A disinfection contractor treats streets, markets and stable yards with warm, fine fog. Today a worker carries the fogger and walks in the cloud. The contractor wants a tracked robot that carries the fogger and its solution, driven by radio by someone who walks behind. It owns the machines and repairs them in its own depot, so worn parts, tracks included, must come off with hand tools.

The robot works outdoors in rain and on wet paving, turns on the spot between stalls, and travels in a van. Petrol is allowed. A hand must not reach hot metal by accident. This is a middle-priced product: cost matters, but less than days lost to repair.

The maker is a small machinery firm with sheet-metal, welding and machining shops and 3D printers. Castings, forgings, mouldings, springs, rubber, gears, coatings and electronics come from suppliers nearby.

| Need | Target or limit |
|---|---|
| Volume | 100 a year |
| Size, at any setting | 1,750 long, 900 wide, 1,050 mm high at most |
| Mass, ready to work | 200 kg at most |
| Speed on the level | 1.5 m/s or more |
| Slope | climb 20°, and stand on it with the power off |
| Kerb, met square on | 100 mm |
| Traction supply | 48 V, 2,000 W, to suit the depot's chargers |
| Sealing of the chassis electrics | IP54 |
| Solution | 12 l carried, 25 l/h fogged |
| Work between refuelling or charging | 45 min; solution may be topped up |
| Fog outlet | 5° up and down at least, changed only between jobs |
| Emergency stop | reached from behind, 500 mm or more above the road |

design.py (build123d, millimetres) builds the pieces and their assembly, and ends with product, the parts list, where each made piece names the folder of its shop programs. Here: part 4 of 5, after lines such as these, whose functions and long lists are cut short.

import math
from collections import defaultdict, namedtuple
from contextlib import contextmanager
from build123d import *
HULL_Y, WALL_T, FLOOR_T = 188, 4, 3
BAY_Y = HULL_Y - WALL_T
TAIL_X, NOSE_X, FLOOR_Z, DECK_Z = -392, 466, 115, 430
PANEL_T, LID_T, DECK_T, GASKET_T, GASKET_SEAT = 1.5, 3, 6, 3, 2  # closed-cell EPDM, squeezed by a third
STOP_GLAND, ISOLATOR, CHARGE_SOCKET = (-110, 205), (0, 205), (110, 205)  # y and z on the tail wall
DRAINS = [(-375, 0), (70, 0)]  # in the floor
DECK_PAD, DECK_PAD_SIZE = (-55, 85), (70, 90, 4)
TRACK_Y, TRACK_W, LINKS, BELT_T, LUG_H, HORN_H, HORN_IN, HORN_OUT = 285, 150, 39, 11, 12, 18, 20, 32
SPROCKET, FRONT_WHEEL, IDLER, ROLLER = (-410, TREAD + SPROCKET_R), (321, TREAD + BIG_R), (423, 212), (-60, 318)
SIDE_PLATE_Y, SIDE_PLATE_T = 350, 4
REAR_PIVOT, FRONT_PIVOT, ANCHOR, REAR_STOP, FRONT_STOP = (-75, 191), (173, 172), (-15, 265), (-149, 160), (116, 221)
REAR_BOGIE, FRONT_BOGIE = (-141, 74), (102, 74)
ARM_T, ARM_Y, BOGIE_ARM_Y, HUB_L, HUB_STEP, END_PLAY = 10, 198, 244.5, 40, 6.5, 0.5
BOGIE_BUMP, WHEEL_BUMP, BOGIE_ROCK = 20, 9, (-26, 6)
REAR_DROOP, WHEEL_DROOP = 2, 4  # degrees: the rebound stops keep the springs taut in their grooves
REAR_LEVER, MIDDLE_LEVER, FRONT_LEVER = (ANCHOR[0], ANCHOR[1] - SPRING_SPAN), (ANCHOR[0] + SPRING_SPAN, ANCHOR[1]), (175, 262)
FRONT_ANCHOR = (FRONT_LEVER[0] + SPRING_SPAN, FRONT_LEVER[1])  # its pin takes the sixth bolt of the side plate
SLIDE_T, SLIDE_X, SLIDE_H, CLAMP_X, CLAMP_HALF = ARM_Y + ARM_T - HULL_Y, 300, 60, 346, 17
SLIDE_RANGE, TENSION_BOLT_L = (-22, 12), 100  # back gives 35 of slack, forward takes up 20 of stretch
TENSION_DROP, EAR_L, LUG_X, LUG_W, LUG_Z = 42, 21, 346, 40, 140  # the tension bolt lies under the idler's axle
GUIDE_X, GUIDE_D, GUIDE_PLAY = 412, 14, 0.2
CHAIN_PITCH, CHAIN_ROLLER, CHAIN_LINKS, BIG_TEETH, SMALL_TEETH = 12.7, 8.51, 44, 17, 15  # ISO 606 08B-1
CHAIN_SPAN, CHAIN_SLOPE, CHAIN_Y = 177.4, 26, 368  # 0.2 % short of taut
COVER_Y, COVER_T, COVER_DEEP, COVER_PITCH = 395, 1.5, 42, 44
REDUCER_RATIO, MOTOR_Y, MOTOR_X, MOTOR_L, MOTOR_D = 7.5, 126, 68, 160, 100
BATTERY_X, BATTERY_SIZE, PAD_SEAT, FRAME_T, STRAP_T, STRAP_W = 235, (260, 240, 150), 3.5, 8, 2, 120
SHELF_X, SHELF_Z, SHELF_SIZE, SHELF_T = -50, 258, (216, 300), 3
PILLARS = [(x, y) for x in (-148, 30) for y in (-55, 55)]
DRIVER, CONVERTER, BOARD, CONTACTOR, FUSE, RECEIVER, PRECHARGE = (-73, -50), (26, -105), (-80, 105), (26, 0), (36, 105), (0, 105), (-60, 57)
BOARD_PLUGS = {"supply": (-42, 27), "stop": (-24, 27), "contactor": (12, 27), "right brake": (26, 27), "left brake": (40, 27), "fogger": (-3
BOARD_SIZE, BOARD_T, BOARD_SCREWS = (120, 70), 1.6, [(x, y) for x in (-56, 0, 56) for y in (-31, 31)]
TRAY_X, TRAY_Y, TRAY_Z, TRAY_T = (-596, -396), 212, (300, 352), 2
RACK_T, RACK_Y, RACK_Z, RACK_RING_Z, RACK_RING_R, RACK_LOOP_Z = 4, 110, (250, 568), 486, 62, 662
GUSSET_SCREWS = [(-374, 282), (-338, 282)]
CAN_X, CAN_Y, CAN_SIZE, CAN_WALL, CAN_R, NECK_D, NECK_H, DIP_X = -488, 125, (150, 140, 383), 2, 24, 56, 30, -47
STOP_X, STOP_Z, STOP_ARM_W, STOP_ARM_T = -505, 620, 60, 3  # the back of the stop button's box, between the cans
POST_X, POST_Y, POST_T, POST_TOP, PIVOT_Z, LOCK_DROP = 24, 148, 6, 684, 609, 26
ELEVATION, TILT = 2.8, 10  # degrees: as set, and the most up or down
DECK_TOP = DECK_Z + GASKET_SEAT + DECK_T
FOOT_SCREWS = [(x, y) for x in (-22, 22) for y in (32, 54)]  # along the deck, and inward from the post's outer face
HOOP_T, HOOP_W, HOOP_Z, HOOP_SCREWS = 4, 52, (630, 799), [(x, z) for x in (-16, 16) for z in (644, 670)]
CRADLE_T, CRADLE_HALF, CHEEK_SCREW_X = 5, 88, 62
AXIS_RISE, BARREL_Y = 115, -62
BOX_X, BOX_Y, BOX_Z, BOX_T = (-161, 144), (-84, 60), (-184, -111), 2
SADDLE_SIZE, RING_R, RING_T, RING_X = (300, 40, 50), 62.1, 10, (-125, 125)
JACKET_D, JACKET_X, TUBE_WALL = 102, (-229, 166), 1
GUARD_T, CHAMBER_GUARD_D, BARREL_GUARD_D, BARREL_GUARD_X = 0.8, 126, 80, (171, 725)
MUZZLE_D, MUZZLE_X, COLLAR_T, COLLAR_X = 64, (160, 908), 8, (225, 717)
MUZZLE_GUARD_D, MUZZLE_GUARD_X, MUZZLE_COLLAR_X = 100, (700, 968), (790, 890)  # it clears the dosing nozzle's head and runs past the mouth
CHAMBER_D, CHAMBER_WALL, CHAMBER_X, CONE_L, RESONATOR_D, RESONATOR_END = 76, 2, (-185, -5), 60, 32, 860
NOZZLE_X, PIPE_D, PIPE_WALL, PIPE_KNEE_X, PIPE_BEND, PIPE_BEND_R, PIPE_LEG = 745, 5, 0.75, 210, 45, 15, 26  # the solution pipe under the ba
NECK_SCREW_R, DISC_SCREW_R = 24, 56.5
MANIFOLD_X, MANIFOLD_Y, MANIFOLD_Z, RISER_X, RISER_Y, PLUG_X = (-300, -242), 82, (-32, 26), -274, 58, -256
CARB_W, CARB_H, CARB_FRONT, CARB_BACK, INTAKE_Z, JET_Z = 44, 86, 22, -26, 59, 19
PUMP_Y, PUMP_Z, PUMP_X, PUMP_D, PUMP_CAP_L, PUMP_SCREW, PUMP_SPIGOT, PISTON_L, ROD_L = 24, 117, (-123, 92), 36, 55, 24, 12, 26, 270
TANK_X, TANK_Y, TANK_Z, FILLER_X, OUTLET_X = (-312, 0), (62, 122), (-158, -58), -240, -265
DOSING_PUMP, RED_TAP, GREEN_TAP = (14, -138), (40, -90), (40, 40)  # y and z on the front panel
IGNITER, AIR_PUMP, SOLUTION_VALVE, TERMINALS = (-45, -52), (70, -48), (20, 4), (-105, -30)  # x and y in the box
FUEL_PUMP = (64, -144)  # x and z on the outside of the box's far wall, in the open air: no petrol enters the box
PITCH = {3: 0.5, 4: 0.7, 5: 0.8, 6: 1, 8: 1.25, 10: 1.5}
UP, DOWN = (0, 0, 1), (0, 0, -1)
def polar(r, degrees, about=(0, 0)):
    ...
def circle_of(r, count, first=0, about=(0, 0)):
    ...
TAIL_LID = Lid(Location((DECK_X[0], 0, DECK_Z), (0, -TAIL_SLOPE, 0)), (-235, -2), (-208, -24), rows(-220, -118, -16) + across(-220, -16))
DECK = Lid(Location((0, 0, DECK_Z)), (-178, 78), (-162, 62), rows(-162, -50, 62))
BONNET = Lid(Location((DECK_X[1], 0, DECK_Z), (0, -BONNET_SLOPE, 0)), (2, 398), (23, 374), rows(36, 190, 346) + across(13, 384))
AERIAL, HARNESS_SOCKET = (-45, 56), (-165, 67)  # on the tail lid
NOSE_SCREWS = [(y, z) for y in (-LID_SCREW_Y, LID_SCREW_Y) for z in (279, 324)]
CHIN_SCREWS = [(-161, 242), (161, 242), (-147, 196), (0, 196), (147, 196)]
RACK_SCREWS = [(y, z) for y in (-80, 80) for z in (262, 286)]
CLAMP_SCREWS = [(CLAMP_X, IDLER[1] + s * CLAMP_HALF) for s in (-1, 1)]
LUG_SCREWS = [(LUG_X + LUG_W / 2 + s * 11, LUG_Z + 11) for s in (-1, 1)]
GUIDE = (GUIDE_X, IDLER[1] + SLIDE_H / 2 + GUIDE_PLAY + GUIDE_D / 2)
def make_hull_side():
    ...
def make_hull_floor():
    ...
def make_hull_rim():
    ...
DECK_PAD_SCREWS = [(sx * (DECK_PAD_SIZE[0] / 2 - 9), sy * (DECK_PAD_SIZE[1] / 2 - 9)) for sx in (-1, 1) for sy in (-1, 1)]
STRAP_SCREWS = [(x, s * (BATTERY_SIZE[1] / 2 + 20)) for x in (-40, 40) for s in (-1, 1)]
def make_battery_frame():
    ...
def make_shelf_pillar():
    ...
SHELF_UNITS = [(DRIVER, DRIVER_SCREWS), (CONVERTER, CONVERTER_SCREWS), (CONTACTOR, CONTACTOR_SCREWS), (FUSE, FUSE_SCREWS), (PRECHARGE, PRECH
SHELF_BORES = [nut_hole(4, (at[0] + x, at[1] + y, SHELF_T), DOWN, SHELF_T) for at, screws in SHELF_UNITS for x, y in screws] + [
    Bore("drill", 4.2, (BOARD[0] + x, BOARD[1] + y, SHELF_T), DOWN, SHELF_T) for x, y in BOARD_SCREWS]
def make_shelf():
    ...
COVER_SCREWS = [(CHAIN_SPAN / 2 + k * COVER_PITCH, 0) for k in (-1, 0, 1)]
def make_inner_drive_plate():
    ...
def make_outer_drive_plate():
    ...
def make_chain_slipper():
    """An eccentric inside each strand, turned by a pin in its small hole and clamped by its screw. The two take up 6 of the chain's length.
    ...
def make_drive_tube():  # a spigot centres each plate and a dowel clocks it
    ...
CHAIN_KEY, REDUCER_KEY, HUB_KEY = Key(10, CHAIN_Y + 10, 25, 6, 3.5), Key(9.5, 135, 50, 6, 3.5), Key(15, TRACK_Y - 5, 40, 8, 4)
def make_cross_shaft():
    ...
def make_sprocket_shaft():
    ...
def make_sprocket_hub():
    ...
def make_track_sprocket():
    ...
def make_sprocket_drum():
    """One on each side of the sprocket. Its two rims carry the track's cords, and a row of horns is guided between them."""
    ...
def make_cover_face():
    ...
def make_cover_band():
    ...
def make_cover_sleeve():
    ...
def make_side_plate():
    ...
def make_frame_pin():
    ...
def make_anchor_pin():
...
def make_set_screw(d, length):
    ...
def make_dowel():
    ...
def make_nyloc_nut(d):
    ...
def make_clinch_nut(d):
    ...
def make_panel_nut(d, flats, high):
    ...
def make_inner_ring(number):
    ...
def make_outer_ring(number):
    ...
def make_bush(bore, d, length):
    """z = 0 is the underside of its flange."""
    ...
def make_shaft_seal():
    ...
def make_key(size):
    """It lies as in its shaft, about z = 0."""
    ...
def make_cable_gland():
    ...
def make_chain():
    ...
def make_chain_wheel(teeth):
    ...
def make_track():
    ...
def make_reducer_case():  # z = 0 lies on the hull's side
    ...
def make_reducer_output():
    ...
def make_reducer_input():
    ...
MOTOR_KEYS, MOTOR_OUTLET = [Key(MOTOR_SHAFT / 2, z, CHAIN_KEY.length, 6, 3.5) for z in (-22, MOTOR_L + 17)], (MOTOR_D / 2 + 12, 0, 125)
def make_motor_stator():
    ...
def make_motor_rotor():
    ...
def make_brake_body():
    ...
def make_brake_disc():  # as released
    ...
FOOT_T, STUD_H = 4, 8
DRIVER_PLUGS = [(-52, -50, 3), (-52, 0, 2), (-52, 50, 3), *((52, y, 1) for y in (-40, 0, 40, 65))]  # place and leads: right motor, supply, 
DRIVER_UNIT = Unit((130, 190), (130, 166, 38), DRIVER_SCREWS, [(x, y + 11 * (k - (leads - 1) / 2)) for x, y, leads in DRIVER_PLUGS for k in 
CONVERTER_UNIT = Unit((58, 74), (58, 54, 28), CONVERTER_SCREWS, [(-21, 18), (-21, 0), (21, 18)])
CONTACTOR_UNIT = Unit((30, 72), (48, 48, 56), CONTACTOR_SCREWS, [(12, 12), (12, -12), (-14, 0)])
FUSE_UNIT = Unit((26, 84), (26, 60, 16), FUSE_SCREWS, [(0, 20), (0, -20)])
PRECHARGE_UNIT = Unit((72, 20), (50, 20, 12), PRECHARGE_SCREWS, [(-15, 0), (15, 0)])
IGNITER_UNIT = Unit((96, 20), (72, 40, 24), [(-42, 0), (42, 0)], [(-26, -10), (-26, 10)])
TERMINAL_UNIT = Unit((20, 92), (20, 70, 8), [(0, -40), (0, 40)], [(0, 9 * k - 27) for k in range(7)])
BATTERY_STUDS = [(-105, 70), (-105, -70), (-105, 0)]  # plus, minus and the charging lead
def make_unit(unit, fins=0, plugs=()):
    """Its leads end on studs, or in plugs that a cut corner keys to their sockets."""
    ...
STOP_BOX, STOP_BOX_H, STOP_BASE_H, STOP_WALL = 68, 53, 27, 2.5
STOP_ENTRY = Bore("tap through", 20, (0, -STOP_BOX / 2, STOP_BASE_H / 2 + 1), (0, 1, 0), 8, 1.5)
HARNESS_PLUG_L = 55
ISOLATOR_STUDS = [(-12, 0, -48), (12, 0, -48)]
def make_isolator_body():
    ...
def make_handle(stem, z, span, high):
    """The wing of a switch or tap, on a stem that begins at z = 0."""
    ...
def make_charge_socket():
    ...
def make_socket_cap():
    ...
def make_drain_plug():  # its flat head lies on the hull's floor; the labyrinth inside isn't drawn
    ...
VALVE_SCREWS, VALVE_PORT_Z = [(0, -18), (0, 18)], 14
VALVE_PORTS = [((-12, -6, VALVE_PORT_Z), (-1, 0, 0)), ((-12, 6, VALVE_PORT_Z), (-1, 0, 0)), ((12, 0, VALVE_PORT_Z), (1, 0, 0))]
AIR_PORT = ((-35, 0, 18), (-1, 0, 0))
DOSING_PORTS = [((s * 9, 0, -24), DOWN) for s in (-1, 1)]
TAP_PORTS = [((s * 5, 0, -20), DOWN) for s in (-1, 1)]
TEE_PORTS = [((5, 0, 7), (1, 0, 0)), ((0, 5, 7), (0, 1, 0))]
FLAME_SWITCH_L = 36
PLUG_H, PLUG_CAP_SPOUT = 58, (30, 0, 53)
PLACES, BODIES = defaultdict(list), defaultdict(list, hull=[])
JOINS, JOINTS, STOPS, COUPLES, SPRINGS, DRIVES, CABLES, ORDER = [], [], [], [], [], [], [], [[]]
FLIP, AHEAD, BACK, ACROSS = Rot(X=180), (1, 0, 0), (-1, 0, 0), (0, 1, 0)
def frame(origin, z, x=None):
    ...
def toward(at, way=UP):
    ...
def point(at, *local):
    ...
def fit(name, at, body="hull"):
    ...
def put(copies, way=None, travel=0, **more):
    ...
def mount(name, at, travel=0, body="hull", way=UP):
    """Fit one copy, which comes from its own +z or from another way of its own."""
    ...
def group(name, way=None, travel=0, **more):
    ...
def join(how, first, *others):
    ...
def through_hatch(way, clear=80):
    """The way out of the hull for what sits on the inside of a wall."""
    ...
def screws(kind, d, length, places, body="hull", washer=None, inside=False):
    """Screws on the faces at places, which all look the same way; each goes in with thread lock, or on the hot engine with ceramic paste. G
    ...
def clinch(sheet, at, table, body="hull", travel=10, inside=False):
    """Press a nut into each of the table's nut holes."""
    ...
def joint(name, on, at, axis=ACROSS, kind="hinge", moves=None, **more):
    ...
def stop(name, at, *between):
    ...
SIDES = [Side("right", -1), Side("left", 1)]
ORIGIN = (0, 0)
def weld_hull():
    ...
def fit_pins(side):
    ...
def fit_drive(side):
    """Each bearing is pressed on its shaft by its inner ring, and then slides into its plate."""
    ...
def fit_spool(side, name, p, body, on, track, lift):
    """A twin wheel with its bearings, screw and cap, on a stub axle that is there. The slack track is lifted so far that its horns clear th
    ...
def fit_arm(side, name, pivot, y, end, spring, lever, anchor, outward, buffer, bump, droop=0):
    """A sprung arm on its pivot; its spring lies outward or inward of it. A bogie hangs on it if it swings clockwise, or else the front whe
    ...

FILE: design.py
def fit_tensioner(side):
    """The bolt draws the slide forward against the track. Its head faces forward, where a key reaches it between the hull and the track."""
    slide, bolt = f"{side.name} idler slide", f"{side.name} tension bolt"
    bolt_at = side.out((LUG_X + LUG_W, IDLER[1] - TENSION_DROP), HULL_Y + SLIDE_T / 2) * Rot(Y=90)
    with group(f"{side.name} tensioner", side.way, 30):
        side.plate("Tension lug", (LUG_X, LUG_Z), HULL_Y, SLIDE_T)
        screw = mount("Tension bolt", bolt_at, TENSION_BOLT_L + 10, bolt)
        mount("Nyloc nut M10", bolt_at * FLIP * Pos(Z=LUG_W + 0.2), 70, bolt)  # a collar, for pushing the slide back
        with group(slide, BACK, 200):
            block = mount("Idler slide" if side.sign < 0 else "Left idler slide", side.out(IDLER, HULL_Y), 0, slide)
            mount("Stub axle", side.out(IDLER, HULL_Y + SLIDE_T), 30, slide)
            screws("Button", 10, 20, [side.into(IDLER, ARM_Y)], slide, "Large washer")
    put([fit("Nut plate", side.facing(-1, ORIGIN, BAY_Y - NUT_PLATE_T * (side.sign < 0), 0))], **through_hatch((0, -side.sign, 0)))
    screws("Cap", 8, 35, [side.out(p, HULL_Y + SLIDE_T) for p in LUG_SCREWS], washer="Washer")
    clamps = screws("Cap", 8, 35, [side.out(p, HULL_Y + SLIDE_T) for p in CLAMP_SCREWS], washer="Washer")
    mount("Guide sleeve", side.out(GUIDE, HULL_Y), 25)
    screws("Cap", 8, 40, [side.out(GUIDE, HULL_Y + SLIDE_T + GUIDE_PLAY)], washer="Large washer")
    put([fit("Nyloc nut M8", side.into(GUIDE, BAY_Y))], **through_hatch((0, -side.sign, 0)))
    joint(bolt, "hull", bolt_at, AHEAD, range=[-360 * end / PITCH[10] for end in SLIDE_RANGE[::-1]])
    joint(slide, "hull", side.out(IDLER, ARM_Y), AHEAD, "slide", range=list(SLIDE_RANGE), holds_by=[clamps[0], block])
    COUPLES.append({"follows": slide, "drive": bolt, "ratio": -PITCH[10] / 360, "between": [block, screw]})


def fit_running_gear(side):
    fit_tensioner(side)
    mount("Roller boss", side.out(ROLLER, HULL_Y), 20)
    mount("Stub axle", side.out(ROLLER, HULL_Y + SLIDE_T), 30)
    screws("Button", 10, 35, [side.into(ROLLER, BAY_Y)], washer="Large washer", inside=True)
    mount("Inner sleeve", side.out(REAR_PIVOT, HULL_Y), 180)
    fit_arm(side, "Rear arm", REAR_PIVOT, BOGIE_ARM_Y, REAR_BOGIE, "Rear spring", REAR_LEVER, ANCHOR, False, REAR_STOP, BOGIE_BUMP, -REAR_DROOP)
    fit_arm(side, "Front arm", FRONT_PIVOT, ARM_Y, FRONT_WHEEL, "Front spring", FRONT_LEVER, FRONT_ANCHOR, True, FRONT_STOP, -WHEEL_BUMP)
    fit_arm(side, "Middle arm", FRONT_PIVOT, BOGIE_ARM_Y, FRONT_BOGIE, "Bogie spring", MIDDLE_LEVER, ANCHOR, True, FRONT_STOP, BOGIE_BUMP)

def close_side(side):
    # The endless track is laid round the sprocket and the bogies while the three twin wheels are off. With the slide drawn back the idler
    # has 70 of slack and needs 38; the roller, last, has 35 and needs 12. A track is changed the same way: one screw holds each wheel.
    track = put([fit("Track", side.facing(-1, ORIGIN, TRACK_Y, 0))], in_place="wound")[0]
    fit_spool(side, "Big wheel", FRONT_WHEEL, "front wheel", f"{side.name} front arm", track, (12, -22))
    fit_spool(side, "Big wheel", IDLER, "idler", f"{side.name} idler slide", track, (34, 16))
    fit_spool(side, "Top roller", ROLLER, "top roller", "hull", track, (0, 22))
    COUPLES.extend({"follows": name, "drive": f"{side.name} track", "between": [wheel, side.sprocket], "belt": track} for name, wheel in side.wheels.items())
    side.plate("Side plate", ORIGIN, SIDE_PLATE_Y, SIDE_PLATE_T, 30)
    screws("Button", 8, 16, [side.out(p, SIDE_PLATE_Y + SIDE_PLATE_T) for p in side.pins], washer="Washer")
    cover = side.out(SPROCKET, COVER_Y, CHAIN_SLOPE)
    with group(f"{side.name} chain cover", side.way, 60):
        face = mount("Cover face", cover)
        join("weld", face, mount("Cover band", cover * Pos(Z=-COVER_DEEP), 20, way=DOWN), *(mount("Cover sleeve", cover * Pos(*p) * FLIP, 50) for p in COVER_SCREWS))
    screws("Button", 6, 60, [cover * Pos(*p, COVER_T) for p in COVER_SCREWS])


def on_tail(p):
    return frame((TAIL_X, *p), BACK, ACROSS)


def on_shelf(p):
    return Pos(*p, SHELF_Z + SHELF_T)


BATTERY_AT, BOARD_AT = Pos(BATTERY_X, 0, FLOOR_Z + FLOOR_T + PAD_SEAT), on_shelf(BOARD) * Pos(Z=12 - SHELF_T)


def fit_electrics():
    for p in DRAINS:
        put([fit("Drain plug", Pos(*p, FLOOR_Z + FLOOR_T))], path=[[0, 0, 20], [80, 0, 0], [0, 0, 400]])
        mount("Drain nut", Pos(*p, FLOOR_Z) * FLIP, 20)
    mount("Cable gland", on_tail(STOP_GLAND), 20)
    put([fit("Gland nut", on_tail(STOP_GLAND) * Pos(Z=-FLOOR_T) * FLIP)], **through_hatch(AHEAD))
    at = on_tail(ISOLATOR)
    switch = put([fit("Isolator body", at)], **through_hatch(AHEAD))[0]
    mount("Isolator nut", at, 25)
    joint("isolator", "hull", at, BACK, range=[0, 90], holds_by=[switch, mount("Isolator key", at, 25, "isolator")])
    at = on_tail(CHARGE_SOCKET)
    join("press", mount("Charge socket", at, 25), mount("Socket cap", at, 20))
    put([fit("Socket nut", at * Pos(Z=-FLOOR_T) * FLIP)], **through_hatch(AHEAD))
    put([fit("Shelf pillar", Pos(*p, FLOOR_Z + FLOOR_T)) for p in PILLARS], UP, 340)
    screws("Button", 6, 12, [Pos(*p, FLOOR_Z) * FLIP for p in PILLARS])
    with group("electrics shelf", UP, 200):
        shelf = mount("Shelf", Pos(Z=SHELF_Z))
        clinch(shelf, Pos(Z=SHELF_Z), SHELF_BORES)
        join("press", shelf, *put([fit("Standoff", BOARD_AT * Pos(*p, -12)) for p in BOARD_SCREWS], DOWN, 20))
        for name, (p, holes) in zip(("Motor driver", "Converter", "Contactor", "Fuse holder", "Pre-charge resistor"), SHELF_UNITS):
            mount(name, on_shelf(p), 80)
            screws("Button", 4, 10, [on_shelf(p) * Pos(*q, FOOT_T) for q in holes])
        join("glue", shelf, mount("Receiver", on_shelf(RECEIVER), 80))
        mount("Control board", BOARD_AT, 70)
        screws("Cap", 3, 6, [BOARD_AT * Pos(*p, BOARD_T) for p in BOARD_SCREWS])
    screws("Button", 6, 12, [on_shelf(p) for p in PILLARS])
    join("glue", "Hull floor-1", *(mount("Battery pad", BATTERY_AT * Pos(x, 0, -PAD_SEAT), 330) for x in (-62, 62)))
    mount("Battery", BATTERY_AT, 330)
    feet = Pos(BATTERY_X, 0, FLOOR_Z + FLOOR_T + FRAME_T)
    with group("strap", UP, 330):
        join("glue", mount("Battery strap", feet), mount("Battery pad", BATTERY_AT * Pos(Z=BATTERY_SIZE[2] + PAD_SEAT) * FLIP, 180))
    screws("Button", 6, 10, [feet * Pos(*p, STRAP_T) for p in STRAP_SCREWS], washer="Washer")


TAIL_TOP = TAIL_LID.face * Pos(Z=GASKET_SEAT + LID_T)
HARNESS_AT = TAIL_TOP * Pos(*HARNESS_SOCKET)


def post_at(sign):
    return Pos(POST_X, sign * POST_Y) * Rot(Z=90 + 90 * sign)


def close_hull():
    for name, gasket, lid, t in (("Tail lid", "Tail gasket", TAIL_LID, LID_T), ("Deck", "Deck gasket", DECK, DECK_T), ("Bonnet", "Bonnet gasket", BONNET, LID_T)):
        mount(gasket, lid.face, 20)
        seat = lid.face * Pos(Z=GASKET_SEAT)
        with group(name.lower(), toward(seat), 30):
            join("glue", mount(name, seat), *put([fit("Lid spacer", lid.face * Pos(*p)) for p in lid.screws], toward(seat, DOWN), 20))
            if lid is TAIL_LID:
                for unit, nut, p in (("Aerial", "Aerial nut", AERIAL), ("Harness socket", "Harness nut", HARNESS_SOCKET)):
                    mount(unit, TAIL_TOP * Pos(*p), 20)
                    mount(nut, seat * Pos(*p) * FLIP, 15)
            if lid is DECK:  # the pad and the posts' feet are bedded in sealant
                pad = seat * Pos(*DECK_PAD, t)
                mount("Deck pad", pad, 20)
                screws("Button", 5, 10, [pad * Pos(*p, DECK_PAD_SIZE[2]) for p in DECK_PAD_SCREWS])
                for sign in (-1, 1):
                    mount("Post", post_at(sign), 20)
                    screws("Button", 8, 25, [post_at(sign) * Pos(*p, DECK_TOP + POST_T) for p in FOOT_SCREWS], washer="Sealing washer")
                    put([fit("Nyloc nut M8", post_at(sign) * Pos(*p, DECK_TOP - t) * FLIP) for p in FOOT_SCREWS], DOWN, 25)
        screws("Button", 5, 16 if lid is DECK else 12, [seat * Pos(*p, t) for p in lid.screws])
    nose = frame((NOSE_X, 0, 0), AHEAD, ACROSS)
    mount("Nose panel", Pos(X=NOSE_X), 40, way=AHEAD)
    mount("Chin plate", nose, 40)
    screws("Button", 5, 8, [nose * Pos(*p, PANEL_T) for p in NOSE_SCREWS + CHIN_SCREWS])


def can_at(sign):
    return Pos(CAN_X, sign * CAN_Y, TRAY_Z[0] + TRAY_T)


STOP_AT = frame((STOP_X, 0, STOP_Z), BACK, (0, -1, 0))
STOP_ENTRY_AT = STOP_AT * frame(STOP_ENTRY.at, (0, -1, 0), AHEAD)


def fit_stop_station():
    """The mushroom faces the operator, who walks behind; it stands clear of the cans and above the tracks."""
    mount("Stop box", STOP_AT, 20)
    screws("Button", 4, 10, [STOP_AT * Pos(*p, STOP_WALL) for p in STOP_SCREWS])
    mount("Cable gland", STOP_ENTRY_AT, 20)
    face = STOP_AT * Pos(Z=STOP_BOX_H)
    parts = put([fit("Stop lid", face), fit("Stop head", face, "stop button")], BACK, 30)
    joint("stop button", "hull", face, AHEAD, "slide", range=[0, 5], holds_by=parts)


def fit_rack():
    with group("rack", BACK, 100):
        tray = mount("Tray", Location())
        keeper = mount("Can keeper", Pos(Z=TRAY_Z[1] - TRAY_T), 20)
        back = mount("Rack frame", Pos(X=TAIL_X - RACK_T), 20, way=AHEAD)
        join("weld", tray, keeper, back, *(side.plate("Gusset", ORIGIN, HULL_Y, RACK_T, 40) for side in SIDES))
        stop_arm = mount("Stop arm", Location(), 20, way=BACK)
        join("weld", back, stop_arm)
        clinch(stop_arm, Location(), STOP_ARM_BORES)
    screws("Button", 6, 12, [on_tail(p) * Pos(Z=RACK_T) for p in RACK_SCREWS])
    fit_stop_station()
    for side in SIDES:
        screws("Button", 8, 16, [side.out(p, HULL_Y + RACK_T) for p in GUSSET_SCREWS], washer="Washer")
        at = can_at(side.sign)
        with group(f"{side.name} can", UP, 400):
            can = mount("Can", at)
            join("snap", can, mount("Can grommet", at * Pos(DIP_X, 0, CAN_SIZE[2]), 15))
            mount("Can cap", at * Pos(Z=CAN_SIZE[2] + NECK_H), 35)
        JOINS.append([can, tray, "rests"])


FOGGER = Pos(POST_X, 0, PIVOT_Z) * Rot(Y=-ELEVATION) * Pos(Z=AXIS_RISE)
BARREL, FORWARD, REARWARD, UPWARD = FOGGER * Pos(Y=BARREL_Y), toward(FOGGER, AHEAD), toward(FOGGER, BACK), toward(FOGGER)
GUN = "fogger"


def along(x, at=BARREL):
    """A place on the barrel's axis: z forward, x down."""
    return at * Pos(X=x) * Rot(Y=90)


def radial(at, r, degrees):
    return at * frame((*polar(r, degrees), 0), (*polar(1, degrees), 0))


def in_box(p):
    return FOGGER * Pos(*p, BOX_Z[0] + BOX_T)


def on_panel(p):
    return FOGGER * frame((BOX_X[1], *p), AHEAD, ACROSS)


def on_box_rear(p):
    return FOGGER * frame((BOX_X[0], *p), BACK, ACROSS)


def carburettor_at(sign):
    return BARREL * Pos(RISER_X, sign * RISER_Y, MANIFOLD_Z[1] + CARB_GASKET_T)


def jet_at(sign):
    return along(CARB_FRONT, carburettor_at(sign) * Pos(Z=JET_Z))


def tee_at(sign):
    """One port of each tee looks at the other tee, and one forward."""
    return carburettor_at(sign) * Pos(AIR_X, 0, CARB_H) * Rot(Z=-90 * (sign > 0))


PUMP_AXIS = FOGGER * Pos(0, PUMP_Y, PUMP_Z)
PUMP_FOOT_AT, NOZZLE_AT = along(PUMP_X[0], PUMP_AXIS) * FLIP, along(NOZZLE_X) * frame((NOZZLE_SEAT, 0, 0), AHEAD, DOWN)
PLUG_AT, TANK_AT = BARREL * Pos(PLUG_X, 0, MANIFOLD_Z[1]), FOGGER * Pos(0, sum(TANK_Y) / 2, sum(TANK_Z) / 2)
OUTLET_AT, FUEL_PUMP_AT = TANK_AT * Pos(OUTLET_X, 0, -TANK_SECTION[1] / 2) * FLIP, FOGGER * frame((FUEL_PUMP[0], BOX_Y[1], FUEL_PUMP[1]), ACROSS, AHEAD)
PIPE_END_AT = along(0) * frame(PIPE_PATH[2], Vector(PIPE_PATH[2]) - Vector(PIPE_PATH[1]), ACROSS)
SCREW_PLUG_AT, FLAME_SWITCH_AT = (BARREL * frame((RISER_X, sign * MANIFOLD_Y, 0), (0, sign, 0)) for sign in (-1, 1))


def clip_hose(root):
    """A spring clip, opened with pliers and let go on the hose behind the barb of a tail."""
    mount("Hose clip", root, 12, GUN)


def screw_guard(guard, x, length, rise=0):
    for sign in (-1, 1):
        screws("Button", 4, length, [radial(along(at), guard.d / 2 + rise, sign * GUARD_SCREW_ANGLE) for at in x], GUN)


def fit_solution_pipe():
    ring_t, keeper_x = COPPER_RING[2], COLLAR_X[0] + COLLAR_T / 2
    mount("Copper ring", NOZZLE_AT, 20, GUN)
    with group("solution pipe", toward(NOZZLE_AT), 30):
        pipe = mount("Solution pipe", along(0), 0, GUN)
        join("weld", pipe, mount("Pipe tail", PIPE_END_AT, 15, GUN), mount("Banjo", NOZZLE_AT * Pos(Z=ring_t), 15, GUN, BACK))
    mount("Copper ring", NOZZLE_AT * Pos(Z=ring_t + BANJO_H), 20, GUN)
    mount("Dosing nozzle", NOZZLE_AT * Pos(Z=2 * ring_t + BANJO_H), 45, GUN)
    mount("Pipe keeper", along(keeper_x), 30, GUN, AHEAD)
    screw_guard(BARREL_GUARD, [keeper_x], 8, KEEPER_T)
    clip_hose(PIPE_END_AT * Pos(Z=3))


def build_engine():
    jacket = mount("Jacket", along(JACKET_X[0]), 0, GUN)
    join("weld", jacket, *(mount("Saddle ring", along(x - RING_T / 2), 320, GUN) for x in RING_X), mount("End ring", along(JACKET_X[0]), 20, GUN, DOWN))
    disc, muzzle = mount("Front disc", along(JACKET_X[1]), 20, GUN), mount("Muzzle tube", along(MUZZLE_X[0]), 30, GUN)
    join("weld", disc, jacket, muzzle)
    join("weld", muzzle, *(mount("Guard collar", along(x), 750, GUN) for x in COLLAR_X + MUZZLE_COLLAR_X))
    mount("Chamber guard", along(JACKET_X[0]), CHAMBER_GUARD.length + 200, GUN, DOWN)
    screw_guard(CHAMBER_GUARD, RING_X, 8)
    strip_at = BARREL * Pos(JACKET_X[0] + GUARD_STRIP[0] / 2, 0, -RING_FLAT) * FLIP
    mount("Guard strip", strip_at, 20, GUN)
    screws("Button", 4, 8, [strip_at * Pos(*p, GUARD_STRIP[2]) for p in GUARD_STRIP_SCREWS], GUN)
    mount("Barrel guard", along(BARREL_GUARD_X[0]), BARREL_GUARD.length + 200, GUN)
    screw_guard(BARREL_GUARD, [COLLAR_X[1] + COLLAR_T / 2], 6)
    rear = along(JACKET_X[0] - REAR_DISC_T)
    with group("pulse tube", REARWARD, RESONATOR_END - JACKET_X[0] + 20):
        chamber = mount("Chamber", along(CHAMBER_X[0]), 0, GUN)
        head, cone = mount("Chamber head", along(HEAD_X), 20, GUN, DOWN), mount("Chamber cone", along(RESONATOR_X - CHAMBER_WALL) * FLIP, 20, GUN, DOWN)
        resonator = mount("Resonator", along(RESONATOR_X), 20, GUN)
        join("weld", chamber, head, cone)
        join("weld", resonator, cone, mount("Nozzle ring", along(NOZZLE_X - SPIDER_T / 2), 150, GUN))
        join("weld", head, mount("Rear disc", rear, 25, GUN, DOWN))
        join("press", head, mount("Swirl insert", along(HEAD_X), 25, GUN, DOWN))
    screws("Button", 5, 10, [rear * Pos(*p) * FLIP for p in circle_of(DISC_SCREW_R, 4, 45)], GUN)
    fit_solution_pipe()
    with group("muzzle guard", FORWARD, MUZZLE_GUARD.length + 20):  # it comes off for work on the dosing nozzle
        guard = mount("Muzzle guard", along(MUZZLE_GUARD_X[0]), 0, GUN)
        seats = [radial(along(x + COLLAR_T / 2), COLLAR_R + 0.1, s * GUARD_SCREW_ANGLE) for x in MUZZLE_COLLAR_X for s in (-1, 1)]
        join("weld", guard, *(put([fit("Guard spacer", at, GUN)], FORWARD, MUZZLE_GUARD.length)[0] for at in seats))
    screw_guard(MUZZLE_GUARD, [x + COLLAR_T / 2 for x in MUZZLE_COLLAR_X], 16)
    mount("Neck gasket", along(MANIFOLD_X[1]), 20, GUN, DOWN)
    mount("Manifold", BARREL, 20, GUN, BACK)
    screws("Cap", 5, 70, [along(MANIFOLD_X[0]) * Pos(*p) * FLIP for p in NECK_SCREWS], GUN, "Spring washer")
    join("press", mount("Spark plug", PLUG_AT, 60, GUN), mount("Plug cap", PLUG_AT, 40, GUN))
    mount("Screw plug", SCREW_PLUG_AT, 25, GUN)
    mount("Flame switch", FLAME_SWITCH_AT, 25, GUN)
    for sign, valve in ((side.sign, f"{side.name} diaphragm") for side in SIDES):
        at = carburettor_at(sign)
        mount("Carburettor gasket", at * Pos(Z=-CARB_GASKET_T), 20, GUN)
        intake = along(CARB_FRONT, at * Pos(Z=INTAKE_Z))
        with group(f"carburettor {len(PLACES['Carburettor']) + 1}", UPWARD, 60):
            join("glue", mount("Carburettor", at, 0, GUN), mount("Air tube", at * Pos(AIR_X, 0, AIR_TUBE_Z[0]), CARB_H, GUN))
            with group(f"intake valve {len(PLACES['Carburettor'])}", FORWARD, 20):
                seat, disc = mount("Intake ring", intake, 0, GUN), mount("Diaphragm", intake * FLIP, 10, valve)
                back = mount("Valve stop", intake * FLIP, 10, GUN)
                screws("Button", 4, 8, [intake * FLIP * Pos(Z=VALVE_STOP_H)], GUN)
            joint(valve, GUN, intake, REARWARD, "slide", range=[0, VALVE_LIFT], holds_by="load")
            stop(valve, 0, disc, seat)
            stop(valve, VALVE_LIFT, disc, back)
            screws("Button", 4, 12, [intake * Pos(*p, RING_FLOOR) for p in circle_of(RING_SCREW_R, 2)], GUN)
            mount("Fuel jet", jet_at(sign), 45, GUN)
            clip_hose(jet_at(sign) * Pos(Z=JET_COLLAR[1]))
            needle = jet_at(sign) * Pos(Z=-FUEL_JET.shank - FUEL_JET.tip) * FLIP
            with group(f"needle {len(PLACES['Carburettor'])}", REARWARD, 45):
                mount("Needle", needle, 0, GUN)
                mount("Thin nut M6", jet_at(sign) * Pos(Z=WAIST_X - CARB_FRONT) * FLIP, 30, GUN, DOWN)
            mount("Hose tee", tee_at(sign), 15, GUN)
        screws("Cap", 5, 80, [at * Pos(*p, CARB_H - CARB_SEAT) for p in CARB_SCREWS], GUN)
    cover = BARREL * frame((MANIFOLD_X[0] - COVER_DEPTH, 0, 0), AHEAD, ACROSS)
    mount("Intake cover", cover, 25, GUN, DOWN)
    screws("Button", 4, 40, [cover * Pos(*p) * FLIP for p in INTAKE_COVER_SCREWS], GUN)


def build_base():
    pan = mount("Fogger pan", FOGGER, 0, GUN)
    clinch(pan, FOGGER, PAN_NUTS, GUN)
    for b in PAN_STUDS:
        at, clear = FOGGER * frame(b.at, b.way), -20 if b.way == UP else 260
        join("press", pan, *put([fit("Stud", at, GUN)], path=[[-15 * v for v in toward(at)], [clear * v for v in UPWARD]]))
    for name, (p, half) in zip(("Igniter", "Air pump", "Solution valve", "Terminal strip"), BOX_UNITS):
        mount(name, in_box(p), 90, GUN)
        put([fit("Nyloc nut M4", in_box(p) * Pos(s * half[0], s * half[1], FOOT_T), GUN) for s in (-1, 1)], UPWARD, 20)
    at = on_panel(DOSING_PUMP)
    mount("Dosing pump", at, 50, GUN)
    put([fit("Nyloc nut M4", at * Pos(*p, FOOT_T), GUN) for p in DOSING_SCREWS], FORWARD, 20)
    clip_hose(at * frame(*DOSING_PORTS[1], BACK))
    mount("Cable gland", on_box_rear(BOX_GLAND), 20, GUN)
    mount("Gland nut", on_box_rear(BOX_GLAND) * Pos(Z=-BOX_T) * FLIP, 15, GUN)
    join("snap", pan, mount("Large grommet", on_box_rear(BOX_GROMMET), 15, GUN))


def build_hood():
    top = FOGGER * Pos(Z=BOX_Z[1])
    hood = mount("Fogger hood", FOGGER, 0, GUN)
    clinch(hood, FOGGER, FOGGER_HOOD_BORES, GUN)
    join("press", hood, *put([fit("Stud", FOGGER * frame(b.at, b.way), GUN) for b in HOOD_STUDS], (0, -1, 0), 20))
    mount("Fuel pump", FUEL_PUMP_AT, 20, GUN)
    put([fit("Nyloc nut M4", FUEL_PUMP_AT * Pos(*p, FOOT_T), GUN) for p in VALVE_SCREWS], ACROSS, 20)
    for root, way in VALVE_PORTS:
        clip_hose(FUEL_PUMP_AT * frame(root, way, ACROSS))
    join("snap", hood, *(mount("Large grommet", top * Pos(*p), 15, GUN) for p in HOOD_GROMMETS))
    put([fit("Pump post", FOGGER * Pos(X=x), GUN) for x in PUMP_POST_X], UPWARD, 20)
    with group("fuel tank", UPWARD, 70):
        tank = mount("Fuel tank", TANK_AT, 0, GUN)
        ends = [mount("Tank end", TANK_AT * frame((x, 0, 0), way, ACROSS), 15, GUN) for x, way in zip(TANK_X, (BACK, AHEAD))]
        neck = TANK_AT * Pos(FILLER_X, 0, TANK_SECTION[1] / 2)
        join("weld", tank, *ends, mount("Filler neck", neck, 15, GUN), mount("Tank outlet", OUTLET_AT, 15, GUN), mount("Tank hanger", FOGGER, 20, GUN, (0, -1, 0)))
        clip_hose(OUTLET_AT * Pos(Z=3))
        mount("Fuel seal", neck * Pos(Z=FILLER_H), 10, GUN)
        mount("Fuel cap", neck * Pos(Z=FILLER_H + SEAL_HEIGHT), 25, GUN)
        mount("Vent valve", neck * Pos(Z=FILLER_H + SEAL_HEIGHT + CAP_TOP), 15, GUN)
    screws("Button", 5, 8, [top * Pos(*p, PUMP_POST_T) for p in POST_FOOT_SCREWS], GUN)
    screws("Button", 5, 8, [top * Pos(*p, HANGER_T) for p in HANGER_SCREWS], GUN)
    with group("saddle", UPWARD, 20):
        saddle = mount("Saddle", top * Pos(0, BARREL_Y, SADDLE_SIZE[2] / 2), 0, GUN)
        join("weld", saddle, *(mount("Saddle sleeve", top * Pos(x, BARREL_Y, 2), 60, GUN, way) for x, way in zip(RING_X, (BACK, AHEAD))))
    with group("engine", [0, -1, 0], 200):
        build_engine()
    screws("Button", 6, 60, [top * Pos(x, BARREL_Y, -BOX_T) * FLIP for x in RING_X], GUN, "Large washer")
    screws("Button", 5, 12, [FOGGER * frame((x, PUMP_POST_Y + PUMP_POST_T, 0), ACROSS) for x in RING_X], GUN)


def fit_starting_pump():
    piston_at = along(PUMP_X[0] + PUMP_SPIGOT, PUMP_AXIS)
    rod_at, name = piston_at * Pos(Z=PISTON_L - 16), "starting pump"
    with group(name, UPWARD, 40):
        barrel = mount("Pump barrel", along(PUMP_X[0], PUMP_AXIS), 0, GUN)
        with group("plunger", REARWARD, ROD_L + 40):  # greased with silicone, it goes in rod first from the foot's end, so that its ring never crosses the vent
            piston = mount("Piston", piston_at, 0, name)
            seal = mount("Piston ring", piston_at * Pos(Z=9), 20, name, DOWN)
            mount("Pump rod", rod_at, 20, name)
        guide, foot_cap = mount("Pump guide", along(PUMP_X[1], PUMP_AXIS), 110, GUN), mount("Pump foot", PUMP_FOOT_AT, 25, GUN)
        join("glue", barrel, guide, foot_cap)
        mount("Pump grip", rod_at * Pos(Z=ROD_L - 20), 30, name)
        mount("Hose fitting", PUMP_FOOT_AT * Pos(Z=PUMP_CAP_L), 15, GUN)
        mount("Inlet valve", PUMP_FOOT_AT * frame(PUMP_INLET, (0, -1, 0)), 15, GUN)
    screws("Button", 5, 10, [PUMP_AXIS * Pos(x, 0, -PUMP_FLAT - PUMP_POST_T) * FLIP for x in PUMP_POST_X], GUN)
    stroke = PUMP_L - 2 * PUMP_SPIGOT - PISTON_L
    joint(name, GUN, piston_at, FORWARD, "slide", range=[0, stroke], holds_by=[seal, barrel])
    stop(name, 0, piston, foot_cap)
    stop(name, stroke, piston, guide)


def fit_fogger():
    cheek = lambda x, y, z, sign: FOGGER * frame((x, y, z), (0, sign, 0), AHEAD)
    with group(GUN, UPWARD, 180):
        build_base()
        with group("hood", UPWARD, 260):
            build_hood()
        screws("Button", 5, 8, [cheek(x, BOX_Y[1], z, 1) for x, z in HOOD_SCREWS], GUN)
        for name, p in (("Fuel", RED_TAP), ("Solution", GREEN_TAP)):
            at, handle = on_panel(p), f"{name.lower()} tap"
            tap = put([fit("Tap body", at, GUN)], path=[[-10 * v for v in FORWARD], [0, 80, 0]])[0]
            mount("Tap nut", at, 15, GUN)
            joint(handle, GUN, at, FORWARD, range=[0, 90], holds_by=[tap, mount(f"{name} tap handle", at, 15, handle)])
            for root, way in TAP_PORTS:
                clip_hose(at * frame(root, way, AHEAD))
        with group("cradle", toward(FOGGER, DOWN), 100):
            cradle, middle = mount("Cradle", FOGGER, 0, GUN), sum(TRUNNION_Z) / 2
            join("weld", cradle, mount("Pivot block", cheek(0, CRADLE_Y[0], middle, -1), 20, GUN), mount("Pivot pad", cheek(0, CRADLE_Y[1] - CRADLE_T, middle, -1), 20, GUN))
        screws("Button", 5, 12, [cheek(x, CRADLE_Y[0], z, -1) for x, z in CHEEK_SCREWS], GUN)
        screws("Button", 5, 10, [FOGGER * Pos(*p, CRADLE_Z[0]) * FLIP for p in BASE_SCREWS], GUN)
    for sign in (1, -1):
        seats = [cheek(0, sign * POST_Y, z, sign) for z in TRUNNION_Z]
        washers = put([fit("Washer M8", at, GUN) for at in seats], (0, sign, 0), 20)
        screws("Cap", 8, 25, [at * Pos(Z=WASHERS["Washer"][8][2]) for at in seats], GUN, "Spring washer")
    joint("elevation", "hull", Pos(POST_X, 0, PIVOT_Z), (0, -1, 0), moves=GUN, range=[-TILT - ELEVATION, TILT - ELEVATION], holds_by=[washers[1], "Post-1"])
    mount("Hoop", Pos(X=POST_X), 180)
    for side in SIDES:
        screws("Button", 6, 10, [side.out((POST_X + x, z), POST_Y + HOOP_T) for x, z in HOOP_SCREWS])
    fit_starting_pump()


def lay_out():
    weld_hull()
    for side in SIDES:
        fit_pins(side)
        fit_running_gear(side)
    for side in SIDES:
        fit_drive(side)
        close_side(side)
    fit_electrics()
    close_hull()
    fit_rack()
    fit_fogger()
    mount("Harness plug", HARNESS_AT, 20)
    lay_cables()


def copies(name, shape):
    return [at * shape for at in PLACES[name]]


# ======================================================================== Cables and hoses

Spot = namedtuple("Spot", "body at way", defaults=[None])


def port(at, local, way=UP, body="hull"):
    return Spot(body, Vector(point(at, *local)), Vector(toward(at, way)))


def gun(*local, way=None):
    """A point in the fogger's axes."""
    return Spot(GUN, Vector(point(FOGGER, *local)), way and Vector(toward(FOGGER, way)))


def stud(at, unit, k, body="hull"):
    return port(at, (*unit.studs[k], FOOT_T + unit.body[2] + STUD_H), body=body)


def plug(name):
    return port(BOARD_AT, (*BOARD_PLUGS[name], BOARD_T + 8))


def hose_end(at, size):
    """The tip of a hose tail."""
    return port(at, Vector(size[0]) + Vector(size[1]) * 10, size[1], GUN)


def pushed_on(tip):
    """From the root of a tail to its tip, for a hose that is clipped there."""
    return [tip._replace(at=tip.at - tip.way * 10), tip]


def cable(d, finish, *spots):
    """It leaves the first spot along that spot's way and enters the last against its way; bare points lie on the hull."""
    spots = [s if isinstance(s, Spot) else Spot("hull", Vector(s)) for s in spots]
    through = []
    for k, s in enumerate(spots):
        chords = [(b.at - a.at).normalized() for a, b in zip(spots[max(k - 1, 0):k + 1], spots[max(k - 1, 0) + 1:k + 2])]
        onward = sum(chords, Vector()).normalized()
        way = onward if s.way is None else s.way if k == 0 or (k < len(spots) - 1 and s.way.dot(onward) > 0) else -s.way
        through.append([s.body, [round(v, 2) for v in s.at], [round(v, 4) for v in way]])
    CABLES.append({"d": d, "finish": finish, "through": through})


RED, DARK, CLEAR, PETROL_HOSE = "red rubber", "black rubber", "#e8e8e4 plastic", "black rubber FKM"
SILICONE = "#e8e8e4 silicone rubber"  # for what runs close to the hot guard


def stop_lead(y):
    """From the stop button's box down into the hull, y off the middle of both glands."""
    top, wall = STOP_ENTRY_AT * Pos(X=-y), on_tail(STOP_GLAND) * Pos(X=y)
    return [port(top, (0, 0, -19)), port(top, (0, 0, 35)), (-508, y, 400), (-500, y, 290), (-478, y - 55, 225), port(wall, (0, 0, 35)), port(wall, (0, 0, -20))]


def wire_chassis():
    driver, converter, contactor, fuse, resistor = (on_shelf(p) for p, _ in SHELF_UNITS)
    plus, minus, charge = (port(BATTERY_AT, (*p, BATTERY_SIZE[2] + STUD_H)) for p in BATTERY_STUDS)
    isolator = [port(on_tail(ISOLATOR), p, DOWN) for p in ISOLATOR_STUDS]
    cable(7, RED, plus, (85, 98, 335), stud(fuse, FUSE_UNIT, 0))
    cable(7, RED, stud(fuse, FUSE_UNIT, 1), (5, 70, 350), (-150, 45, 365), (-240, 25, 290), (-285, 14, 215), isolator[1])
    cable(7, RED, isolator[0], (-280, -14, 215), (-230, -5, 300), (-140, 15, 375), (5, 14, 380), stud(contactor, CONTACTOR_UNIT, 0))
    cable(7, RED, stud(contactor, CONTACTOR_UNIT, 1), (5, -20, 368), (-90, -36, 355), stud(driver, DRIVER_UNIT, 4))
    cable(7, DARK, minus, (90, -66, 355), (-85, -62, 355), stud(driver, DRIVER_UNIT, 3))
    cable(3, RED, stud(contactor, CONTACTOR_UNIT, 0), (20, 34, 350), (-25, 54, 322), stud(resistor, PRECHARGE_UNIT, 1))
    cable(3, RED, stud(resistor, PRECHARGE_UNIT, 0), (-60, 40, 335), (10, -4, 358), stud(contactor, CONTACTOR_UNIT, 1))
    cable(3, RED, stud(contactor, CONTACTOR_UNIT, 0), (52, -20, 358), (52, -62, 335), stud(converter, CONVERTER_UNIT, 2))
    cable(3, DARK, stud(driver, DRIVER_UNIT, 3), (-100, -80, 340), (-20, -104, 335), stud(converter, CONVERTER_UNIT, 1))
    cable(5, DARK, stud(converter, CONVERTER_UNIT, 0), (-8, -55, 348), (-60, 50, 345), (-110, 118, 320), plug("supply"))
    cable(5, DARK, port(on_tail(CHARGE_SOCKET), (0, 0, -14), DOWN), (-340, 108, 240), (-280, 105, 310), (-100, 90, 385), (60, 45, 375), (120, 8, 325), charge)
    cable(10, DARK, *stop_lead(0))  # one round sheath, which the glands seal and grip, holds the pairs of the button's two contacts
    for y, ending in ((-2.2, [(-190, 110, 335), (-120, 130, 315), plug("stop")]), (2.2, [(-190, 20, 345), (-50, 22, 352), stud(driver, DRIVER_UNIT, 11)])):
        cable(4, DARK, *stop_lead(y), (-322, y - 105, 235), (-280, y - 40, 310), *ending)
    cable(4, DARK, stud(contactor, CONTACTOR_UNIT, 2), (-5, 35, 355), (-70, 115, 325), plug("contactor"))
    cable(4, DARK, stud(driver, DRIVER_UNIT, 9), (-28, -25, 340), (-52, 55, 330), plug("driver"))
    cable(3, DARK, port(on_shelf(RECEIVER), (0, -15, 16)), (-20, 84, 300), plug("receiver"))
    cable(3, DARK, port(on_shelf(RECEIVER), (0, 15, 16)), (-25, 110, 335), (-170, 70, 355), port(TAIL_TOP, (*AERIAL, -10), DOWN))
    for side, first, hall in zip(SIDES, (0, 5), (8, 10)):
        s, (x, _, z) = side.sign, MOTOR_OUTLET
        for k in range(3):
            start, y = stud(driver, DRIVER_UNIT, first + k), s * 30 + 8 * (k - 1)
            cable(4.5, ("yellow rubber", "green rubber", "blue rubber")[k], start, (-152, (2 * start.at.Y + y) / 3, 330), (-178, y, 285), (-165, y, 232), (-115, y - s * 8, 205),
                  port(side.motor, (x, -s * 7, z + 12 * (k - 1)), AHEAD))
        start = stud(driver, DRIVER_UNIT, hall)
        cable(4, DARK, start, (5, (start.at.Y + s * 45) / 2, 352), (70, s * 40, 325), (76, s * 32, 250), (20, s * 22, 180), port(side.motor, (x, s * 8, z), AHEAD))
        cable(4, DARK, port(side.motor, (51.5, 0, MOTOR_L + 30), AHEAD), (25, s * 32, 205), (84, s * 12, 255), (78, 55, 345), (-30, 126, 330), plug(f"{side.name} brake"))
    box = on_box_rear(BOX_GLAND)
    cable(7, DARK, plug("fogger"), (-145, 76, 328), (-215, 70, 318), (-285, 67, 308), port(HARNESS_AT, (0, 0, -10), DOWN))
    cable(7, DARK, port(HARNESS_AT, (0, 0, HARNESS_PLUG_L)), (-362, 66, 455), (-345, 60, 515), (-295, 20, 570), port(box, (0, 0, 35), body=GUN), port(box, (0, 0, -10), body=GUN), gun(-109, -42, -159, way=(-1, 0, 0.6)))


def through_grommet(y, z):
    """Out through the rear wall of the fogger's box."""
    return [gun(BOX_X[0] + x, BOX_GROMMET[0] + y, BOX_GROMMET[1] + z, way=AHEAD) for x in (10, -12)]

def wire_fogger():
    pole = lambda k: stud(in_box(TERMINALS), TERMINAL_UNIT, k, GUN)
    cable(3, DARK, pole(0), gun(-90, -60, -132), stud(in_box(IGNITER), IGNITER_UNIT, 0, GUN))
    earth = in_box(IGNITER) * Pos(*IGNITER_UNIT.screws[0], 10)  # the spark returns through the engine, its screws and the pan
    cable(2, "green rubber", stud(in_box(IGNITER), IGNITER_UNIT, 1, GUN), port(earth, (8, 5, 38), BACK, GUN), port(earth, (0, 0, 0), body=GUN))
    cable(3, DARK, pole(2), gun(-85, -32, -130, way=AHEAD), gun(60, -48, -130, way=AHEAD), port(in_box(AIR_PUMP), (15, 0, 31.5), body=GUN))
    cable(3, DARK, pole(3), gun(-88, -24, -134, way=AHEAD), gun(70, -24, -128, way=AHEAD), gun(100, 6, -126), port(on_panel(DOSING_PUMP), (0, 12, -24), DOWN, GUN))
    cable(3, DARK, pole(4), gun(-85, 4, -135, way=AHEAD), gun(5, 4, -124, way=AHEAD), port(in_box(SOLUTION_VALVE), (0, 0, 46), body=GUN))
    x, y = HOOD_GROMMETS[1]
    cable(3, DARK, pole(5), gun(-88, 12, -135), gun(0, 22, -126), gun(44, 4, -128), gun(x - 4, y, -112, way=UP), gun(58, 20, -96), gun(66, 80, -108), gun(66, 120, -126), port(FUEL_PUMP_AT, (0, 0, 46), body=GUN))
    cable(3, DARK, pole(6), gun(-122, 14, -142), *through_grommet(5, 0), gun(-215, 36, -120), gun(-250, 52, -52), gun(-268, 70, -14), port(FLAME_SWITCH_AT, (0, 0, FLAME_SWITCH_L), body=GUN))
    x, y = HOOD_GROMMETS[0]
    cable(5, SILICONE, port(in_box(IGNITER), (20, IGNITER_UNIT.body[1] / 2, 16), ACROSS, GUN), gun(-42, -14, -162), gun(-76, -8, -145), gun(x - 4, y, -112, way=UP), gun(-100, 4, -55), gun(-115, 10, 20),
          gun(-140, -22, 64), gun(-195, -58, 82), port(PLUG_AT, PLUG_CAP_SPOUT, AHEAD, GUN), port(PLUG_AT, (3, *PLUG_CAP_SPOUT[1:]), AHEAD, GUN))


def lay_hoses():
    valve = lambda k: hose_end(in_box(SOLUTION_VALVE), VALVE_PORTS[k])
    pump = lambda k: hose_end(FUEL_PUMP_AT, VALVE_PORTS[k])
    tap = lambda p, k: hose_end(on_panel(p), TAP_PORTS[k])
    tee = lambda sign, k: hose_end(tee_at(sign), TEE_PORTS[k])
    clipped = lambda finish, first, *way: cable(6, finish, *pushed_on(first), *way[:-1], *pushed_on(way[-1])[::-1])
    (x0, y0), (x1, y1) = HOOD_GROMMETS
    jets = [port(jet_at(s), (0, 0, JET_COLLAR[1] + 10), body=GUN) for s in (-1, 1)]
    # Starting air: the tees are linked, so the hand pump or the electric pump blows across both jets
    cable(6, CLEAR, port(PUMP_FOOT_AT, (0, 0, PUMP_CAP_L + 18), body=GUN), tee(1, 1))
    cable(6, CLEAR, tee(1, 0), tee(-1, 1))
    cable(6, SILICONE, hose_end(in_box(AIR_PUMP), AIR_PORT), gun(4, -32, -152), gun(-50, -14, -148), gun(x0 + 4, y0, -112, way=UP), gun(-115, -14, -75), gun(-180, 4, -35), gun(-182, 4, 35),
          gun(-188, -50, 82), gun(-220, -108, 112), tee(-1, 0))
    clipped(PETROL_HOSE, port(OUTLET_AT, (0, 0, 13), body=GUN), gun(-240, 92, -196), gun(-170, 96, -176), gun(0, 112, -172), gun(30, 114, -146), gun(44, 100, -100), gun(64, 60, -86), gun(90, 37, -88), tap(RED_TAP, 0))
    clipped(PETROL_HOSE, tap(RED_TAP, 1), gun(95, 62, -91), gun(110, 84, -106), gun(110, 80, -134), pump(2))
    clipped(PETROL_HOSE, jets[0], gun(-217, -132, 25), gun(-218, -130, -35), gun(-215, -70, -90), gun(-205, 20, -76), gun(-165, 74, -48), gun(-25, 84, -45), gun(10, 84, -54), gun(17, 82, -92), gun(16, 76, -128), pump(1))
    clipped(PETROL_HOSE, jets[1], gun(-210, 14, 42), gun(-175, 52, 0), gun(-110, 70, -40), gun(-10, 72, -42), gun(21, 72, -80), gun(23, 73, -120), pump(0))
    # Solution: cans, valve, pump, tap, and then the steel pipe to the nozzle. The two suction hoses share a sleeve and end open at the bottom of the cans
    sleeve = [(-585, -58, 708), (-510, -42, 697), (-420, -30, 698), (-368, -22, 668), (-350, -10, 590), (-325, 0, 545), (-270, 10, 552)]
    cable(18, DARK, *sleeve)
    for k, (sign, loop) in enumerate(((-1, [(-565, -123, 706), (-620, -112, 702), (-630, -78, 712)]), (1, [(-555, 100, 712), (-600, 20, 706), (-612, -35, 708)]))):
        dip = [port(can_at(sign), (DIP_X, 0, z)) for z in (12, CAN_SIZE[2])]
        cable(6, CLEAR, *dip, *loop, *((x, y + 3.2 * sign, z) for x, y, z in sleeve), *through_grommet(-2.5, 3.6 * sign)[::-1], gun(-70, 4 + 6 * sign, -165), valve(k))
    cable(6, CLEAR, valve(2), hose_end(on_panel(DOSING_PUMP), DOSING_PORTS[0]))
    clipped(CLEAR, hose_end(on_panel(DOSING_PUMP), DOSING_PORTS[1]), gun(80, 10, -137), gun(x1 + 4, y1, -112, way=UP), gun(66, 12, -55), gun(74, 32, 15), tap(GREEN_TAP, 0))
    clipped(SILICONE, tap(GREEN_TAP, 1), gun(88, 48, 18), gun(84, 4, -55), gun(125, -12, -88), gun(160, -40, -86), port(PIPE_END_AT, (0, 0, 13), body=GUN))


def lay_cables():
    wire_chassis()
    wire_fogger()
    lay_hoses()


if __name__ == "__main__":
    lay_out()
    assembly = Compound(children=[
        *copies("Hull floor", make_hull_floor()),  # Hull floor
        *copies("Clinch nut M5", make_clinch_nut(5)),  # Clinch nut M5
        *copies("Clinch nut M6", make_clinch_nut(6)),  # Clinch nut M6
        *copies("Battery frame", make_battery_frame()),  # Battery frame
        *copies("Hull rim", make_hull_rim()),  # Hull rim
        *copies("Hull side", make_hull_side()),  # Hull side
        *copies("Pivot boss", make_pivot_boss()),  # Pivot boss
        *copies("Weld nut", make_panel_nut(8, 14, 6.5)),  # Weld nut
        *copies("Frame pin", make_frame_pin()),  # Frame pin
        *copies("Anchor pin", make_anchor_pin()),  # Anchor pin
        *copies("Pivot pin", make_pivot_pin()),  # Pivot pin
        *copies("Washer M8", ring(*WASHERS["Washer"][8])),  # Washer M8
        *copies("Button screw M8x16", make_button_screw(8, 16)),  # Button screw M8x16
        *copies("Button screw M8x20", make_button_screw(8, 20)),  # Button screw M8x20
        *copies("Buffer", make_buffer()),  # Buffer
        *copies("Tension lug", make_tension_lug()),  # Tension lug
        *copies("Tension bolt", make_cap_screw(10, TENSION_BOLT_L)),  # Tension bolt
        *copies("Nyloc nut M10", make_nyloc_nut(10)),  # Nyloc nut M10
        *copies("Idler slide", make_idler_slide()),  # Idler slide
        *copies("Stub axle", make_stub_axle()),  # Stub axle
        *copies("Large washer M10", ring(*WASHERS["Large washer"][10])),  # Large washer M10
        *copies("Button screw M10x20", make_button_screw(10, 20)),  # Button screw M10x20
        *copies("Nut plate", make_nut_plate()),  # Nut plate
        *copies("Cap screw M8x35", make_cap_screw(8, 35)),  # Cap screw M8x35
        *copies("Guide sleeve", make_guide_sleeve()),  # Guide sleeve
        *copies("Large washer M8", ring(*WASHERS["Large washer"][8])),  # Large washer M8
        *copies("Cap screw M8x40", make_cap_screw(8, 40)),  # Cap screw M8x40
        *copies("Nyloc nut M8", make_nyloc_nut(8)),  # Nyloc nut M8
        *copies("Roller boss", make_roller_boss()),  # Roller boss
        *copies("Button screw M10x35", make_button_screw(10, 35)),  # Button screw M10x35
        *copies("Inner sleeve", make_inner_sleeve()),  # Inner sleeve
        *copies("Arm hub", make_arm_hub()),  # Arm hub
        *copies("Rear arm", make_rear_arm()),  # Rear arm
        *copies("Arm bush", make_bush(16, 22, 16)),  # Arm bush
        *copies("Bogie pin", make_bogie_pin()),  # Bogie pin
        *copies("Washer M10", ring(*WASHERS["Washer"][10])),  # Washer M10
        *copies("Spring bobbin", make_spring_bobbin()),  # Spring bobbin
        *copies("Button screw M8x35", make_button_screw(8, 35)),  # Button screw M8x35
        *copies("Rear spring", make_rear_spring()),  # Rear spring
        *copies("Outer sleeve", make_outer_sleeve()),  # Outer sleeve
        *copies("Bogie plate", make_bogie_plate()),  # Bogie plate
        *copies("Bogie bush", make_bush(12, 18, 8)),  # Bogie bush
        *copies("Road wheel", make_road_wheel()),  # Road wheel
        *copies("Inner ring 6201", make_inner_ring(6201)),  # Inner ring 6201
        *copies("Outer ring 6201", make_outer_ring(6201)),  # Outer ring 6201
        *copies("Road axle", make_road_axle()),  # Road axle
        *copies("Button screw M6x12", make_button_screw(6, 12)),  # Button screw M6x12
        *copies("Bogie tie", make_bogie_tie()),  # Bogie tie
        *copies("Large washer M6", ring(*WASHERS["Large washer"][6])),  # Large washer M6
        *copies("Front arm", make_front_arm()),  # Front arm
        *copies("Front spring", make_front_spring()),  # Front spring
        *copies("Middle arm", make_middle_arm()),  # Middle arm
        *copies("Bogie spring", make_bogie_spring()),  # Bogie spring
        *copies("Left idler slide", make_left_idler_slide()),  # Left idler slide
        *copies("Inner drive plate", make_inner_drive_plate()),  # Inner drive plate
        *copies("Shaft seal", make_shaft_seal()),  # Shaft seal
        *copies("Cross shaft", make_cross_shaft()),  # Cross shaft
        *copies("Inner ring 6205", make_inner_ring(6205)),  # Inner ring 6205
        *copies("Outer ring 6205", make_outer_ring(6205)),  # Outer ring 6205
        *copies("Dowel", make_dowel()),  # Dowel
        *copies("Drive tube", make_drive_tube()),  # Drive tube
        *copies("Cap screw M6x30", make_cap_screw(6, 30)),  # Cap screw M6x30
        *copies("Long key", make_key(REDUCER_KEY)),  # Long key
        *copies("Cap screw M8x25", make_cap_screw(8, 25)),  # Cap screw M8x25
        *copies("Reducer case", make_reducer_case()),  # Reducer case
        *copies("Reducer output", make_reducer_output()),  # Reducer output
        *copies("Reducer input", make_reducer_input()),  # Reducer input
        *copies("Motor stator", make_motor_stator()),  # Motor stator
        *copies("Motor rotor", make_motor_rotor()),  # Motor rotor
        *copies("Short key", make_key(CHAIN_KEY)),  # Short key
        *copies("Cap screw M6x20", make_cap_screw(6, 20)),  # Cap screw M6x20
        *copies("Brake body", make_brake_body()),  # Brake body
        *copies("Brake disc", make_brake_disc()),  # Brake disc
        *copies("Cap screw M5x60", make_cap_screw(5, 60)),  # Cap screw M5x60
        *copies("Cap screw M8x45", make_cap_screw(8, 45)),  # Cap screw M8x45
        *copies("Sprocket shaft", make_sprocket_shaft()),  # Sprocket shaft
        *copies("Hub key", make_key(HUB_KEY)),  # Hub key
        *copies("Sprocket hub", make_sprocket_hub()),  # Sprocket hub
        *copies("Track sprocket", make_track_sprocket()),  # Track sprocket
        *copies("Cap screw M8x20", make_cap_screw(8, 20)),  # Cap screw M8x20
        *copies("Set screw M6x6", make_set_screw(6, 6)),  # Set screw M6x6
        *copies("Sprocket drum", make_sprocket_drum()),  # Sprocket drum
        *copies("Washer M6", ring(*WASHERS["Washer"][6])),  # Washer M6
        *copies("Cap screw M6x40", make_cap_screw(6, 40)),  # Cap screw M6x40
        *copies("Outer drive plate", make_outer_drive_plate()),  # Outer drive plate
        *copies("Big chain wheel", make_chain_wheel(BIG_TEETH)),  # Big chain wheel
        *copies("Set screw M6x10", make_set_screw(6, 10)),  # Set screw M6x10
        *copies("Small chain wheel", make_chain_wheel(SMALL_TEETH)),  # Small chain wheel
        *copies("Chain", make_chain()),  # Chain
        *copies("Chain slipper", make_chain_slipper()),  # Chain slipper
        *copies("Button screw M8x40", make_button_screw(8, 40)),  # Button screw M8x40
        *copies("Track", make_track()),  # Track
        *copies("Big wheel", make_big_wheel()),  # Big wheel
        *copies("Inner ring 6004", make_inner_ring(6004)),  # Inner ring 6004
        *copies("Outer ring 6004", make_outer_ring(6004)),  # Outer ring 6004
        *copies("Bearing spacer", make_bearing_spacer()),  # Bearing spacer
        *copies("Hub cap", make_hub_cap()),  # Hub cap
        *copies("Button screw M5x16", make_button_screw(5, 16)),  # Button screw M5x16
        *copies("Top roller", make_top_roller()),  # Top roller
        *copies("Side plate", make_side_plate()),  # Side plate
        *copies("Cover face", make_cover_face()),  # Cover face
        *copies("Cover band", make_cover_band()),  # Cover band
        *copies("Cover sleeve", make_cover_sleeve()),  # Cover sleeve
        *copies("Button screw M6x60", make_button_screw(6, 60)),  # Button screw M6x60
        *copies("Drain plug", make_drain_plug()),  # Drain plug
        *copies("Drain nut", make_panel_nut(12, 17, 5)),  # Drain nut
        *copies("Cable gland", make_cable_gland()),  # Cable gland
        *copies("Gland nut", make_panel_nut(20, 26, 6)),  # Gland nut
        *copies("Isolator body", make_isolator_body()),  # Isolator body
        *copies("Isolator nut", make_panel_nut(22, 27, 6)),  # Isolator nut
        *copies("Isolator key", make_handle(10, 15, 44, 14)),  # Isolator key
        *copies("Charge socket", make_charge_socket()),  # Charge socket
        *copies("Socket cap", make_socket_cap()),  # Socket cap
        *copies("Socket nut", make_panel_nut(20, 26, 6)),  # Socket nut
        *copies("Shelf pillar", make_shelf_pillar()),  # Shelf pillar
        *copies("Shelf", make_shelf()),  # Shelf
        *copies("Clinch nut M4", make_clinch_nut(4)),  # Clinch nut M4
        *copies("Standoff", ring(3, 4.2, 12)),  # Standoff
        *copies("Motor driver", make_unit(DRIVER_UNIT, 11, DRIVER_PLUGS)),  # Motor driver
        *copies("Button screw M4x10", make_button_screw(4, 10)),  # Button screw M4x10
        *copies("Converter", make_unit(CONVERTER_UNIT, 4)),  # Converter
